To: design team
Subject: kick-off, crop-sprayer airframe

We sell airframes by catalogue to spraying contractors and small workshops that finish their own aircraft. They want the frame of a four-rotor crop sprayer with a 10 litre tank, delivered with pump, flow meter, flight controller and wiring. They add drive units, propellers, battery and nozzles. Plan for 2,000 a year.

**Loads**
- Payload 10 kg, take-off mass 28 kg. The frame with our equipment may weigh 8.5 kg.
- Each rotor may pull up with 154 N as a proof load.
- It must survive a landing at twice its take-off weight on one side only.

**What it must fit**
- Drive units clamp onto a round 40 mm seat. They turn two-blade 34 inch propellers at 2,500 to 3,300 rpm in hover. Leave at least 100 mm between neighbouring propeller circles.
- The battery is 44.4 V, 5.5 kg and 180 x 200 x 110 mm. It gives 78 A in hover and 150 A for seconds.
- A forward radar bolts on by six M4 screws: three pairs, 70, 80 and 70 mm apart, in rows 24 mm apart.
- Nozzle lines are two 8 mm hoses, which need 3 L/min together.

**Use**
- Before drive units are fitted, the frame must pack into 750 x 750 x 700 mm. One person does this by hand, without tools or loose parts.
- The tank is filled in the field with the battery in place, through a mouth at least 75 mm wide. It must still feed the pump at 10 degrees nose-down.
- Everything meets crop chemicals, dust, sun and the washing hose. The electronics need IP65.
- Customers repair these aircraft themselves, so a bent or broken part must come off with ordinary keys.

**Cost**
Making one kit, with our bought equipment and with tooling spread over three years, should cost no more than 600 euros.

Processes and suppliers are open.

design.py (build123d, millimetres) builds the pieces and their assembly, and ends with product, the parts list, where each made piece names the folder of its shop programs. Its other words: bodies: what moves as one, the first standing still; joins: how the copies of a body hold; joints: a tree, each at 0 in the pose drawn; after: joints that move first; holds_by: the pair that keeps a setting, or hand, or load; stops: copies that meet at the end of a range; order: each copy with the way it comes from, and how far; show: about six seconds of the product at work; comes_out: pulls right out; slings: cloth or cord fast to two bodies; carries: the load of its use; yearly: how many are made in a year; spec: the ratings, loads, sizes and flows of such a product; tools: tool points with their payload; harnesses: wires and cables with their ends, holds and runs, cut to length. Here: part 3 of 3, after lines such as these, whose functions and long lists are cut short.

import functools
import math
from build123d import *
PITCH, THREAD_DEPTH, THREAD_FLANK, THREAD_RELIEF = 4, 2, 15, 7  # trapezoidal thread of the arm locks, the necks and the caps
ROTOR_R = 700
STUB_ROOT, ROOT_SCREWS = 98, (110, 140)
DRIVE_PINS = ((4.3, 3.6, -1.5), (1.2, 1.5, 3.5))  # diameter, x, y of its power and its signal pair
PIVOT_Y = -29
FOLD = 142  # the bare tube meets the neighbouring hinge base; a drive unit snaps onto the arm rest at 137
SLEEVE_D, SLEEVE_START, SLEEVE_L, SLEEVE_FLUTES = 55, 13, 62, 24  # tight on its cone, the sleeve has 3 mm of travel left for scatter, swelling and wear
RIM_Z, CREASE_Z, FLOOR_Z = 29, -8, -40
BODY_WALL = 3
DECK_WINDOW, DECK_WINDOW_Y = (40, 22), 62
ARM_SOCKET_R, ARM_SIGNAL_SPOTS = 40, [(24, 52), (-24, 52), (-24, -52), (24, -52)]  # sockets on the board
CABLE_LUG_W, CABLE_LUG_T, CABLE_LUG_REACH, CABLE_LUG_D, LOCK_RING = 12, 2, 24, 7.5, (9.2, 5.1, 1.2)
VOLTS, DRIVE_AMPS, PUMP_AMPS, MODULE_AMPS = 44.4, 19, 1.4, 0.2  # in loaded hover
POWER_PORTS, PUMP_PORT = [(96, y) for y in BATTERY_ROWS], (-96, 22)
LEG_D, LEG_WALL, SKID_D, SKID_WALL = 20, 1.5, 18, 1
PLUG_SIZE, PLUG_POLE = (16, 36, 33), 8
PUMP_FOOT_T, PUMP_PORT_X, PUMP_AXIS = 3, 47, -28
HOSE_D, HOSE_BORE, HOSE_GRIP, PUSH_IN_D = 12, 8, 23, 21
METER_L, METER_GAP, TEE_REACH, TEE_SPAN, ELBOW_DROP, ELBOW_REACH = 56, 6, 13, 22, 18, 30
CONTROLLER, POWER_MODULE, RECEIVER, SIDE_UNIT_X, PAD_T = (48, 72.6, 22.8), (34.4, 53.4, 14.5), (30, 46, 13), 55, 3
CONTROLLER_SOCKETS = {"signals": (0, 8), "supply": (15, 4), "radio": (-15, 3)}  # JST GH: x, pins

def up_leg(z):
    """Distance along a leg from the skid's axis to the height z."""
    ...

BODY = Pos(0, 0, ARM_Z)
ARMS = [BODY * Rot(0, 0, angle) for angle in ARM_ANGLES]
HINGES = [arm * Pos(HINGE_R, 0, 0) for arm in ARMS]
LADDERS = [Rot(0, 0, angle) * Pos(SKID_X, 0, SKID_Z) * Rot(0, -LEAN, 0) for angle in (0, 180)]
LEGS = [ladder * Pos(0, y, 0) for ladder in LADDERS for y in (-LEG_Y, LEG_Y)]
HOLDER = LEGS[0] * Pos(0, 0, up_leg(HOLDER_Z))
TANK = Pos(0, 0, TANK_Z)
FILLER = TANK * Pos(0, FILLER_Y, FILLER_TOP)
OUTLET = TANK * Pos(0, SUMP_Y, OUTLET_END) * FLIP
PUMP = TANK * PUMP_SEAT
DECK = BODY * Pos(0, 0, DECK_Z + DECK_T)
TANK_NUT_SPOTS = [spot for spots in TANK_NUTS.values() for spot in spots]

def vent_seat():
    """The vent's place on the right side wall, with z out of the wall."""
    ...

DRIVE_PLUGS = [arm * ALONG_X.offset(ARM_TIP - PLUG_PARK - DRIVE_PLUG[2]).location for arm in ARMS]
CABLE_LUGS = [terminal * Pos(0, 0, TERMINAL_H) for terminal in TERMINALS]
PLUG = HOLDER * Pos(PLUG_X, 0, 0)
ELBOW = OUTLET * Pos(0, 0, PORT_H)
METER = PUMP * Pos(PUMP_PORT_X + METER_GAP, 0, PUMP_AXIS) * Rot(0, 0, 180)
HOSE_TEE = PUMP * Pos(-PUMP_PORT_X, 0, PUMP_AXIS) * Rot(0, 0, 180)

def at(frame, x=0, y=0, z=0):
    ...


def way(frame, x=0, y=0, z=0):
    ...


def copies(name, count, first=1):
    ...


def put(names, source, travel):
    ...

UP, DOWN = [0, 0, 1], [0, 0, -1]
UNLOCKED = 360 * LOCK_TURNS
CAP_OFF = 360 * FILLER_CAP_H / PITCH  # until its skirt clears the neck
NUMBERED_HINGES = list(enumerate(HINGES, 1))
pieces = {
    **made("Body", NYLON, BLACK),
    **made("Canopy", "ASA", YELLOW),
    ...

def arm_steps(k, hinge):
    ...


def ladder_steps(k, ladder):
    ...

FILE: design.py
order = [
    {"put": ["Body-1"]},
    put(copies("Insert M3", 16), UP, 70),
    put(copies("Insert M3", 6, 17) + copies("Insert M4", 16), DOWN, 15),
    put("Vent-1", way(vent_seat().location, z=1), 10),
    *[step for k, hinge in NUMBERED_HINGES for step in arm_steps(k, hinge)],
    *[step for k, ladder in enumerate(LADDERS, 1) for step in ladder_steps(k, ladder)],
    {"group": "outlet", "steps": [
        {"put": ["Outlet cap-1"]}, put("Outlet gasket-1", UP, 25), put("Strainer-1", UP, 25), put("Outlet elbow-1", DOWN, 15)]},
    {"group": "filler", "steps": [{"put": ["Filler cap-1"]}, put("Filler gasket-1", DOWN, 45), put("Breather-1", UP, 20)]},
    {"group": "tank", "steps": [
        {"put": copies("Tank nut", len(TANK_NUT_SPOTS))},  # on their pins in the mould
        {"put": ["Tank-1"], "in_place": "poured"},  # as powder, which fuses round the inserts and shuts them in by hexagon and waist
        put("Filler neck-1", UP, 15), put("Outlet neck-1", DOWN, 15),
        put("Battery plate-1", UP, 30), put(copies("Plate screw", 2), UP, 15),
        put("Pump-1", way(PUMP, z=-1), 30), put(copies("Pump screw", 4), way(PUMP, z=-1), 55),
        put("Pump hose-1", [-1, 0, 0], 30), put("Flow meter-1", [-1, 0, 0], 30), put("Hose tee-1", [1, 0, 0], 30)]},
    {"put": ["@tank"], "path": [[0, 0, -70], [0, 300, 0]]},
    *[{"put": copies(name, 4, first), "path": [[0, 0, 56], [inward, 0, 0], [0, -300, 0]]}
      for first, inward in ((1, -60), (5, 60)) for name in ("Clamp washer", "Clamp screw")],
    {**put("@outlet", DOWN, 40), "lead": PITCH, "at": at(OUTLET)}, {**put("@filler", UP, 45), "lead": PITCH, "at": at(FILLER)},
    put("Tether-1", UP, 20), put("Tether washer-1", [0, 1, 0], 15), put("Tether screw-1", [0, 1, 0], 15),
    put("Battery plug-1", [0, -1, 0], 40), put(copies("Plug screw", 2), way(HOLDER, x=1), 12),
    {"group": "board", "steps": [{"put": ["Power board-1"]}, put(copies("Battery terminal", 2), UP, 10)]},
    put("@board", UP, 70), put(copies("Board screw", 4), UP, 70),
    *[put(copies(name, 2), UP, 60) for name in ("Cable lug", "Lock washer", "Terminal screw")],  # the lugs come crimped on their wires
    *[step for k, hinge in NUMBERED_HINGES for step in (
        put(f"Lead seal-{k}", way(hinge, x=-1), 8),
        {"group": f"lead end {k}", "steps": [{"put": [f"Drive plug-{k}"]}, put(f"Tip foam-{k}", way(hinge, x=1), 20)]},
        put(f"@lead end {k}", way(hinge, x=1), 40))],
    put(["Spray seal-1", *copies("Battery seal", 2)], DOWN, 15),
    put("Controller deck-1", UP, 30), put(copies("Deck screw", 4), UP, 15),
    put(["Damping pad-1", "Power module-1", "Receiver-1"], UP, 20), put("Flight controller-1", UP, 20),
    put("Cover gasket-1", DOWN, 20), put("Lower cover-1", DOWN, 20), put(copies("Cover screw", 6), DOWN, 15),
    {"group": "canopy", "steps": [{"put": ["Canopy-1"]}, put(copies("Canopy O-ring", 8), DOWN, 45)]},
    put("Canopy gasket-1", UP, 40), put("@canopy", UP, 70), put(copies("Canopy screw", 8), UP, 25),
]

# Rails: 44.4 V (50.4 charged), 78 A in loaded hover and 150 A for seconds, from the battery plug to J1 and J14 of the power board.
#        Pulling that plug cuts all drives. The battery and its protection are the buyer's; as is usual on such aircraft, no fuse lies before the drives.
#        5 V, 3 A, from the power module to the flight controller, which feeds the receiver and, through R2 and the resettable fuse F3, the flow meter.
# Drive units 1 to 4 (the buyer's, each with its own driver): 19 A from J2 to J5, throttle from J6 to J9, by the arm leads.
# Pump (own driver): 1.4 A through fuse F1 and throttle from J10. Flow meter: J11. Power module: through fuse F2 from J13.
# Flight controller: throttles and flow pulses by J12; receiver on its S.BUS socket.


def end(on, by, place, out, row=None, **more):
    return {"on": on, "by": by, "at": place, "out": out, **({"row": row} if row else {}), **more}


def sealed_by(name, place, along):
    return {"by": name, "at": place, "along": along, "after": name}


def on_board(number):
    return {"board": "Power board-1", "ref": f"J{number}"}


def avionics_socket(name, size, x, base, pins):
    return end(name, f"JST GH {pins}", at(DECK, x, -size[1] / 2, base + size[2] / 2), FORWARD, [1, 0, 0])


def controller_socket(use):
    return avionics_socket("Flight controller-1", CONTROLLER, CONTROLLER_SOCKETS[use][0], PAD_T, CONTROLLER_SOCKETS[use][1])


def module_lead(side):
    return end("Power module-1", "lead", at(DECK, SIDE_UNIT_X, side * POWER_MODULE[1] / 2, POWER_MODULE[2] / 2), [0, side, 0], [1, 0, 0], pitch=2.5)


def arm_lead(k, arm):
    x, y = ARM_SIGNAL_SPOTS[k - 1]
    plug, keyed = DRIVE_PLUGS[k - 1], {"keyed": "it reaches only the socket before its arm"}
    pins = {str(pin): at(plug, *spot) for pin, spot in enumerate([(s * x, y) for _, x, y in DRIVE_PINS for s in (-1, 1)], 1)}
    waves = [at(arm, r, LEAD_SWAY * (-1) ** n, -2) for n, r in enumerate(LEAD_WAVES)]
    return {
        "name": f"Arm lead {k}", "after": "Board screw-1",
        "ends": {"power": {**on_board(1 + k), **keyed}, "signal": {**on_board(5 + k), **keyed},
                 "drive": end(f"Drive plug-{k}", "solder", at(plug), way(plug, z=-1), pins=pins)},
        "holds": {"fork": {"at": at(arm, 74, 0, 6), "along": way(arm, 1, 0, -0.55)},
                  "seal": sealed_by(f"Lead seal-{k}", at(arm, STUB_ROOT - BODY_WALL / 2), way(arm, x=1)),
                  "braid": {"at": at(arm, STUB_ROOT + 18.4), "along": way(arm, x=1)},
                  "boot": {"at": at(plug, z=-LEAD_BOOT - 1), "along": way(arm, x=1)}},
        "runs": [["power", 48, at(arm, 53, 0, 16), "fork"], ["signal", 70, at(BODY, x, y, 6), at(arm, 60, 0, 12), "fork"],
                 {"via": ["fork", 23.7, "seal", 20, "braid"], "cover": WATER_BLOCK},
                 {"via": ["braid", LEAD_L - LEAD_BOOT, *waves, at(plug, z=-2 * LEAD_BOOT), "boot"], "cover": "braid"}, {"via": ["boot", LEAD_BOOT, "drive"], "cover": WATER_BLOCK}],
        "wires": [["GND", "power.1", "drive.1", "AWG12 black silicone", DRIVE_AMPS], ["+BAT", "power.2", "drive.2", "AWG12 red silicone", DRIVE_AMPS],
                  [f"M{k}", "signal.1", "drive.3", "AWG26 white silicone", 0.01], ["GND", "signal.2", "drive.4", "AWG26 black silicone", 0.01]],
    }


def battery_wire(k, pole, net, colour, bow, length):
    lug = CABLE_LUGS[k - 1]
    return {
        "name": f"Battery wire {colour}", "after": "Terminal screw-1",
        "ends": {"board": end(f"Battery terminal-{k}", "ring M5", at(lug, CABLE_LUG_REACH, 0, CABLE_LUG_D / 2), way(lug, x=1), drawn=f"Cable lug-{k}"),
                 "plug": end("Battery plug-1", "solder", at(PLUG, 0, PLUG_SIZE[1] / 2, pole), [0, 1, 0])},
        "holds": {"seal": sealed_by(f"Battery seal-{k}", at(BODY, *POWER_PORTS[k - 1], FLOOR_Z + BODY_WALL / 2), DOWN)},
        "runs": [["board", 41, "seal", length, at(BODY, *bow), "plug"]],
        "wires": [[net, "board.1", "plug.1", f"AWG6 {colour} silicone", 78]],
    }


def spray_plug(unit, mate):
    """One half of the sealed pair at which pump or meter parts from the frame."""
    kind, y = SPRAY_PLUGS[unit]
    return {"by": kind, "mates": mate, "at": at(TANK, -135, y, -68), "out": [1 if mate.startswith("Spray") else -1, 0, 0]}


def unit_lead(unit, lead, length):
    return {"name": f"{unit.title()} lead", "after": "Board screw-1", "ends": {"plug": spray_plug(unit, f"Spray lead.{unit}"), unit: lead},
            "runs": [{"via": ["plug", length, unit], "cover": "sleeve"}],
            "wires": [[net, f"plug.{SPRAY_PINS[net]}", f"{unit}.{pin}", *wire] for pin, (net, *wire) in enumerate(SPRAY_WIRES[unit], 1)]}


FORWARD = [0, -1, 0]
LEAD_L, LEAD_SWAY, LEAD_WAVES = 672, 11, range(165, 620, 41)  # its slack lies in waves: half serves the fold, all lets the plug come 70 mm out of the tube
LEAD_BOOT = 24  # a stiff sleeve keeps bending from the plug's solder cups
WATER_BLOCK = "shrink"  # glue-lined sleeve, which fills the gaps between the wires where a seal grips them
PUMP_LEG, LEG_TIES = LEGS[2], (385, 296)

SPRAY_PLUGS = {"pump": ("M8 3", 140), "meter": ("M8 4", 112)}  # kind, y: the three-pole plug is rated 60 V, the four-pole one 30 V
SPRAY_PINS = {"+PUMP": 1, "+METER": 1, "GND": 3, "PUMP": 4, "FLOW": 4}  # M8 to IEC 61076-2-104
SPRAY_WIRES = {"pump": (("PUMP", "AWG22 white silicone", 0.01), ("GND", "AWG22 black silicone", PUMP_AMPS), ("+PUMP", "AWG22 red silicone", PUMP_AMPS)),
               "meter": (("GND", "AWG26 black silicone", 0.01), ("FLOW", "AWG26 yellow silicone", 0.01), ("+METER", "AWG26 red silicone", 0.01))}
CONTROL_WIRES = (("GND", "black"), ("M4", "yellow"), ("M1", "brown"), ("M2", "white"), ("PUMP", "green"), ("+5V", "red"), ("FLOW", "blue"), ("M3", "orange"))

harnesses = [
    *[arm_lead(k, arm) for k, arm in enumerate(ARMS, 1)],
    battery_wire(1, PLUG_POLE, "+BAT", "red", (128, -20, -80), 97),
    battery_wire(2, -PLUG_POLE, "GND", "black", (128, -8, -92), 118),
    {"name": "Spray lead", "after": "Board screw-1",
     "ends": {"pump plug": on_board(10), "meter plug": on_board(11), **{unit: spray_plug(unit, f"{unit.title()} lead.plug") for unit in SPRAY_PLUGS}},
     "holds": {"inner fork": {"at": at(BODY, -78, 16, -2), "along": [-1, 0, 0]},
               "seal": sealed_by("Spray seal-1", at(BODY, *PUMP_PORT, FLOOR_Z + BODY_WALL / 2), DOWN),
               **{f"tie {k}": {"tie": "Leg-3", "at": at(PUMP_LEG, LEG_D / 2 + 2.8, 0, up_leg(z)), "along": way(PUMP_LEG, z=-1)} for k, z in enumerate(LEG_TIES, 1)}},
     "runs": [["pump plug", 40, "inner fork"], ["meter plug", 50, "inner fork"],
              {"via": ["inner fork", 44, "seal", 145, at(PUMP_LEG, 0, 22, up_leg(440)), "tie 1"], "cover": WATER_BLOCK},
              {"via": ["tie 1", 100, at(PUMP_LEG, 17, 0, up_leg(340)), "tie 2"], "cover": "braid"},
              {"via": ["tie 2", 120, "pump"], "cover": "sleeve"},
              {"via": ["tie 2", 98, at(PUMP_LEG, 8, -25, up_leg(258)), "meter"], "cover": "sleeve"}],
     "wires": [[net, f"{unit} plug.{pin}", f"{unit}.{SPRAY_PINS[net]}", *wire] for unit, wires in SPRAY_WIRES.items() for pin, (net, *wire) in enumerate(wires, 1)]},
    unit_lead("pump", end("Pump-1", "lead", at(PUMP, 33, -61, PUMP_AXIS), [-1, 0, 0], way(PUMP, y=1), pitch=1.8), 100),
    unit_lead("meter", end("Flow meter-1", "lead", at(METER, -METER_L / 2, -15, 8), way(METER, y=-1), [1, 0, 0], pitch=1.3), 85),
    {"name": "Control lead", "after": "Flight controller-1", "ends": {"board": on_board(12), "controller": controller_socket("signals")},
     "runs": [["board", 93, at(DECK, 0, -DECK_WINDOW_Y), "controller"]],
     "wires": [[net, f"board.{pin}", f"controller.{pin}", f"AWG28 {colour} silicone", 0.02] for pin, (net, colour) in enumerate(CONTROL_WIRES, 1)]},
    {"name": "Module supply", "after": "Flight controller-1", "ends": {"board": on_board(13), "module": module_lead(1)},
     "runs": [{"via": ["board", 123, at(DECK, 5, DECK_WINDOW_Y), at(DECK, 38, 54, 10), "module"], "cover": "twisted"}],
     "wires": [["GND", "board.1", "module.1", "AWG20 black silicone", MODULE_AMPS], ["+AUX", "board.2", "module.2", "AWG20 red silicone", MODULE_AMPS]]},
    {"name": "Controller supply", "after": "Flight controller-1", "ends": {"module": module_lead(-1), "controller": controller_socket("supply")},
     "runs": [["module", 70, at(DECK, 35, -56, 12), "controller"]],
     "wires": [[net, f"module.{pin}", f"controller.{pin}", f"AWG26 {colour} silicone", 0.6]
               for pin, (net, colour) in enumerate((("+5V", "red"), ("+5V", "red"), ("GND", "black"), ("GND", "black")), 1)]},
    {"name": "Receiver lead", "after": "Flight controller-1",
     "ends": {"receiver": avionics_socket("Receiver-1", RECEIVER, -SIDE_UNIT_X, 0, 3), "controller": controller_socket("radio")},
     "runs": [["receiver", 70, at(DECK, -35, -56, 12), "controller"]],
     "wires": [[net, f"receiver.{pin}", f"controller.{pin}", f"AWG28 {colour} silicone", 0.1]
               for pin, (net, colour) in enumerate((("+5V", "red"), ("SBUS", "white"), ("GND", "black")), 1)]},
    {"name": "Suction hose", "after": "@outlet",
     "ends": {"tank": end("Outlet elbow-1", "fitting", at(ELBOW, HOSE_GRIP - ELBOW_REACH, 0, ELBOW_DROP), [-1, 0, 0]),
              "meter": end("Flow meter-1", "fitting", at(METER, HOSE_GRIP - METER_L), [-1, 0, 0])},
     "runs": [["tank", 300, at(TANK, -155, 70, -134), "meter"]],
     "cables": [{"kind": "black PU hose 12x8", "d": HOSE_D, "from": "tank", "to": "meter"}]},
]

product = {
    "name": "EV410 agricultural spraying quadcopter frame",
    "yearly": 2000,
    "pieces": pieces,
    "bodies": {
        "frame": ["Body-1"],  # with the outlet cap, which unscrews for cleaning once its hose is off
        **{f"arm {k}": [f"Knuckle-{k}", f"Arm tube-{k}", f"Drive plug-{k}", f"Tip foam-{k}", *copies("Pivot bush", 2, 2 * k - 1),
                        *copies("Friction washer", 2, 2 * k - 1)] for k, _ in NUMBERED_HINGES},
        **{f"sleeve {k}": [f"Lock sleeve-{k}", f"Sleeve O-ring-{k}"] for k, _ in NUMBERED_HINGES},
        "cap": ["Filler cap-1", "Filler gasket-1", "Breather-1"],
    },
    "joins": [
        *[[name, "Body-1", "press"] for name in copies("Insert M3", 22) + copies("Insert M4", 16)],  # knurled, and melted in
        *[[name, "Body-1", "snap"] for name in copies("Lead seal", 4) + copies("Battery seal", 2) + ["Spray seal-1", "Vent-1"]],
        *[[name, "Power board-1", "press"] for name in copies("Battery terminal", 2)],
        ["Filler neck-1", "Tank-1", "weld"], ["Outlet neck-1", "Tank-1", "weld"], ["Plug holder-1", "Leg-1", "clamp"],
        *[join for k, _ in NUMBERED_HINGES for join in (
            [f"Knuckle-{k}", f"Arm tube-{k}", "overmould"], [f"Arm tag-{k}", f"Arm stub-{k}", "glue"],
            [f"Tip foam-{k}", f"Arm tube-{k}", "press"], [f"Drive plug-{k}", f"Tip foam-{k}", "press"], [f"Hinge grommet-{k}", f"Hinge base-{k}", "snap"],
            *[[name, f"Arm stub-{k}", "snap"] for name in copies("Bung", 2, 2 * k - 1)],
            *[[name, f"Knuckle-{k}", "glue"] for name in copies("Friction washer", 2, 2 * k - 1)],
            *[[name, f"Leg-{k}", "clamp"] for name in (f"Leg socket-{k}", f"Tank clamp-{k}", f"Rung-{(k + 1) // 2}", f"Rung-{(k + 5) // 2}")],
            *[[f"Skid tee-{k}", held, "clamp"] for held in (f"Leg-{k}", f"Skid-{(k + 1) // 2}")],
            *[[name, f"Arm stub-{k}", "crimp"] for name in copies("Root nut", 4, 4 * k - 3) + copies("Hinge nut", 4, 4 * k - 3)],
            *[[name, f"Knuckle-{k}", "press"] for name in copies("Pivot bush", 2, 2 * k - 1)],
            [f"Skid cap-{k}", f"Skid-{(k + 1) // 2}", "press"])],
        # Gaskets, pad and avionics hold by self-adhesive tape
        ["Canopy gasket-1", "Body-1", "glue"], ["Cover gasket-1", "Body-1", "glue"], ["Flight controller-1", "Damping pad-1", "glue"],
        *[[name, "Controller deck-1", "glue"] for name in ("Damping pad-1", "Power module-1", "Receiver-1")],
        ["Breather-1", "Filler cap-1", "snap"], ["Filler gasket-1", "Filler cap-1", "snap"], ["Outlet gasket-1", "Outlet cap-1", "snap"],
        # Push-in ports, which grip by a collet and let go at its collar
        ["Flow meter-1", "Pump hose-1", "press"], ["Pump hose-1", "Pump-1", "press"], ["Hose tee-1", "Pump-1", "press"],
    ],
    "joints": [
        # The sleeve holds an open arm; the pivot's sprung friction washers hold a folded one
        *[{"name": f"fold {k}", "type": "hinge", "on": "frame", "moves": f"arm {k}", "at": at(hinge, y=PIVOT_Y), "axis": DOWN, "range": [0, FOLD],
           "after": {f"lock {k}": UNLOCKED}, "holds_by": [f"Friction washer-{2 * k}", f"Hinge base-{k}"]} for k, hinge in NUMBERED_HINGES],
        *[{"name": f"lock {k}", "type": "screw", "on": f"arm {k}", "moves": f"sleeve {k}", "at": at(hinge, SLEEVE_START), "axis": way(hinge, x=1),
           "pitch": PITCH, "range": [0, UNLOCKED], "comes_out": True} for k, hinge in NUMBERED_HINGES],
        {"name": "filler", "type": "screw", "on": "frame", "moves": "cap", "at": at(FILLER), "axis": UP, "pitch": PITCH, "range": [0, CAP_OFF], "comes_out": True},
    ],
    "stops": [{"joint": f"fold {k}", "at": angle, "between": [f"Arm tube-{k}", f"Hinge base-{base}"]}
              for k, _ in NUMBERED_HINGES for angle, base in ((0, k), (FOLD, k - 1 or len(HINGES)))],
    "slings": [["Tether-1", "frame", "cap"]],  # its eye swivels on the breather
    "harnesses": harnesses,
    "order": order,
    "show": [
        {"move": {f"lock {k}": UNLOCKED for k, _ in NUMBERED_HINGES}, "seconds": 0.8},
        {"move": {f"fold {k}": FOLD for k, _ in NUMBERED_HINGES}, "seconds": 1.8},
        {"move": {f"fold {k}": 0 for k, _ in NUMBERED_HINGES}, "seconds": 1.8},
        {"move": {f"lock {k}": 0 for k, _ in NUMBERED_HINGES}, "seconds": 0.8},
        {"move": {"filler": CAP_OFF}, "seconds": 0.6},
        {"move": {"filler": 0}, "seconds": 0.6},
    ],
    "tools": [{"on": "Tank-1", "at": at(TANK), "payload_kg": 10}],
    "carries": [{"on": ["Tank-1"], "newtons": 100}, {"on": ["Battery plate-1"], "newtons": 55}],
    "spec": {
        "size": [1072, 1072, 616],
        "grams": 6800,  # estimate: a frame of 5.7 kg, and 1.1 kg of pump, avionics and leads
        "volts": VOLTS,
        "ip": 65,  # of the electronics bay
        "loads": [{"on": "Arm tube-1", "newtons": 154, "way": UP, "at": at(ARMS[0], ROTOR_R)}],  # 56 N m on the hinge, against 25 in hover; the four arms are alike
        "flows": [{"of": "water", "in": at(FILLER, z=-10), "out": at(HOSE_TEE, TEE_REACH, TEE_SPAN - 3), "bore": 7}],  # the tee takes the buyer's nozzle lines
    },
}
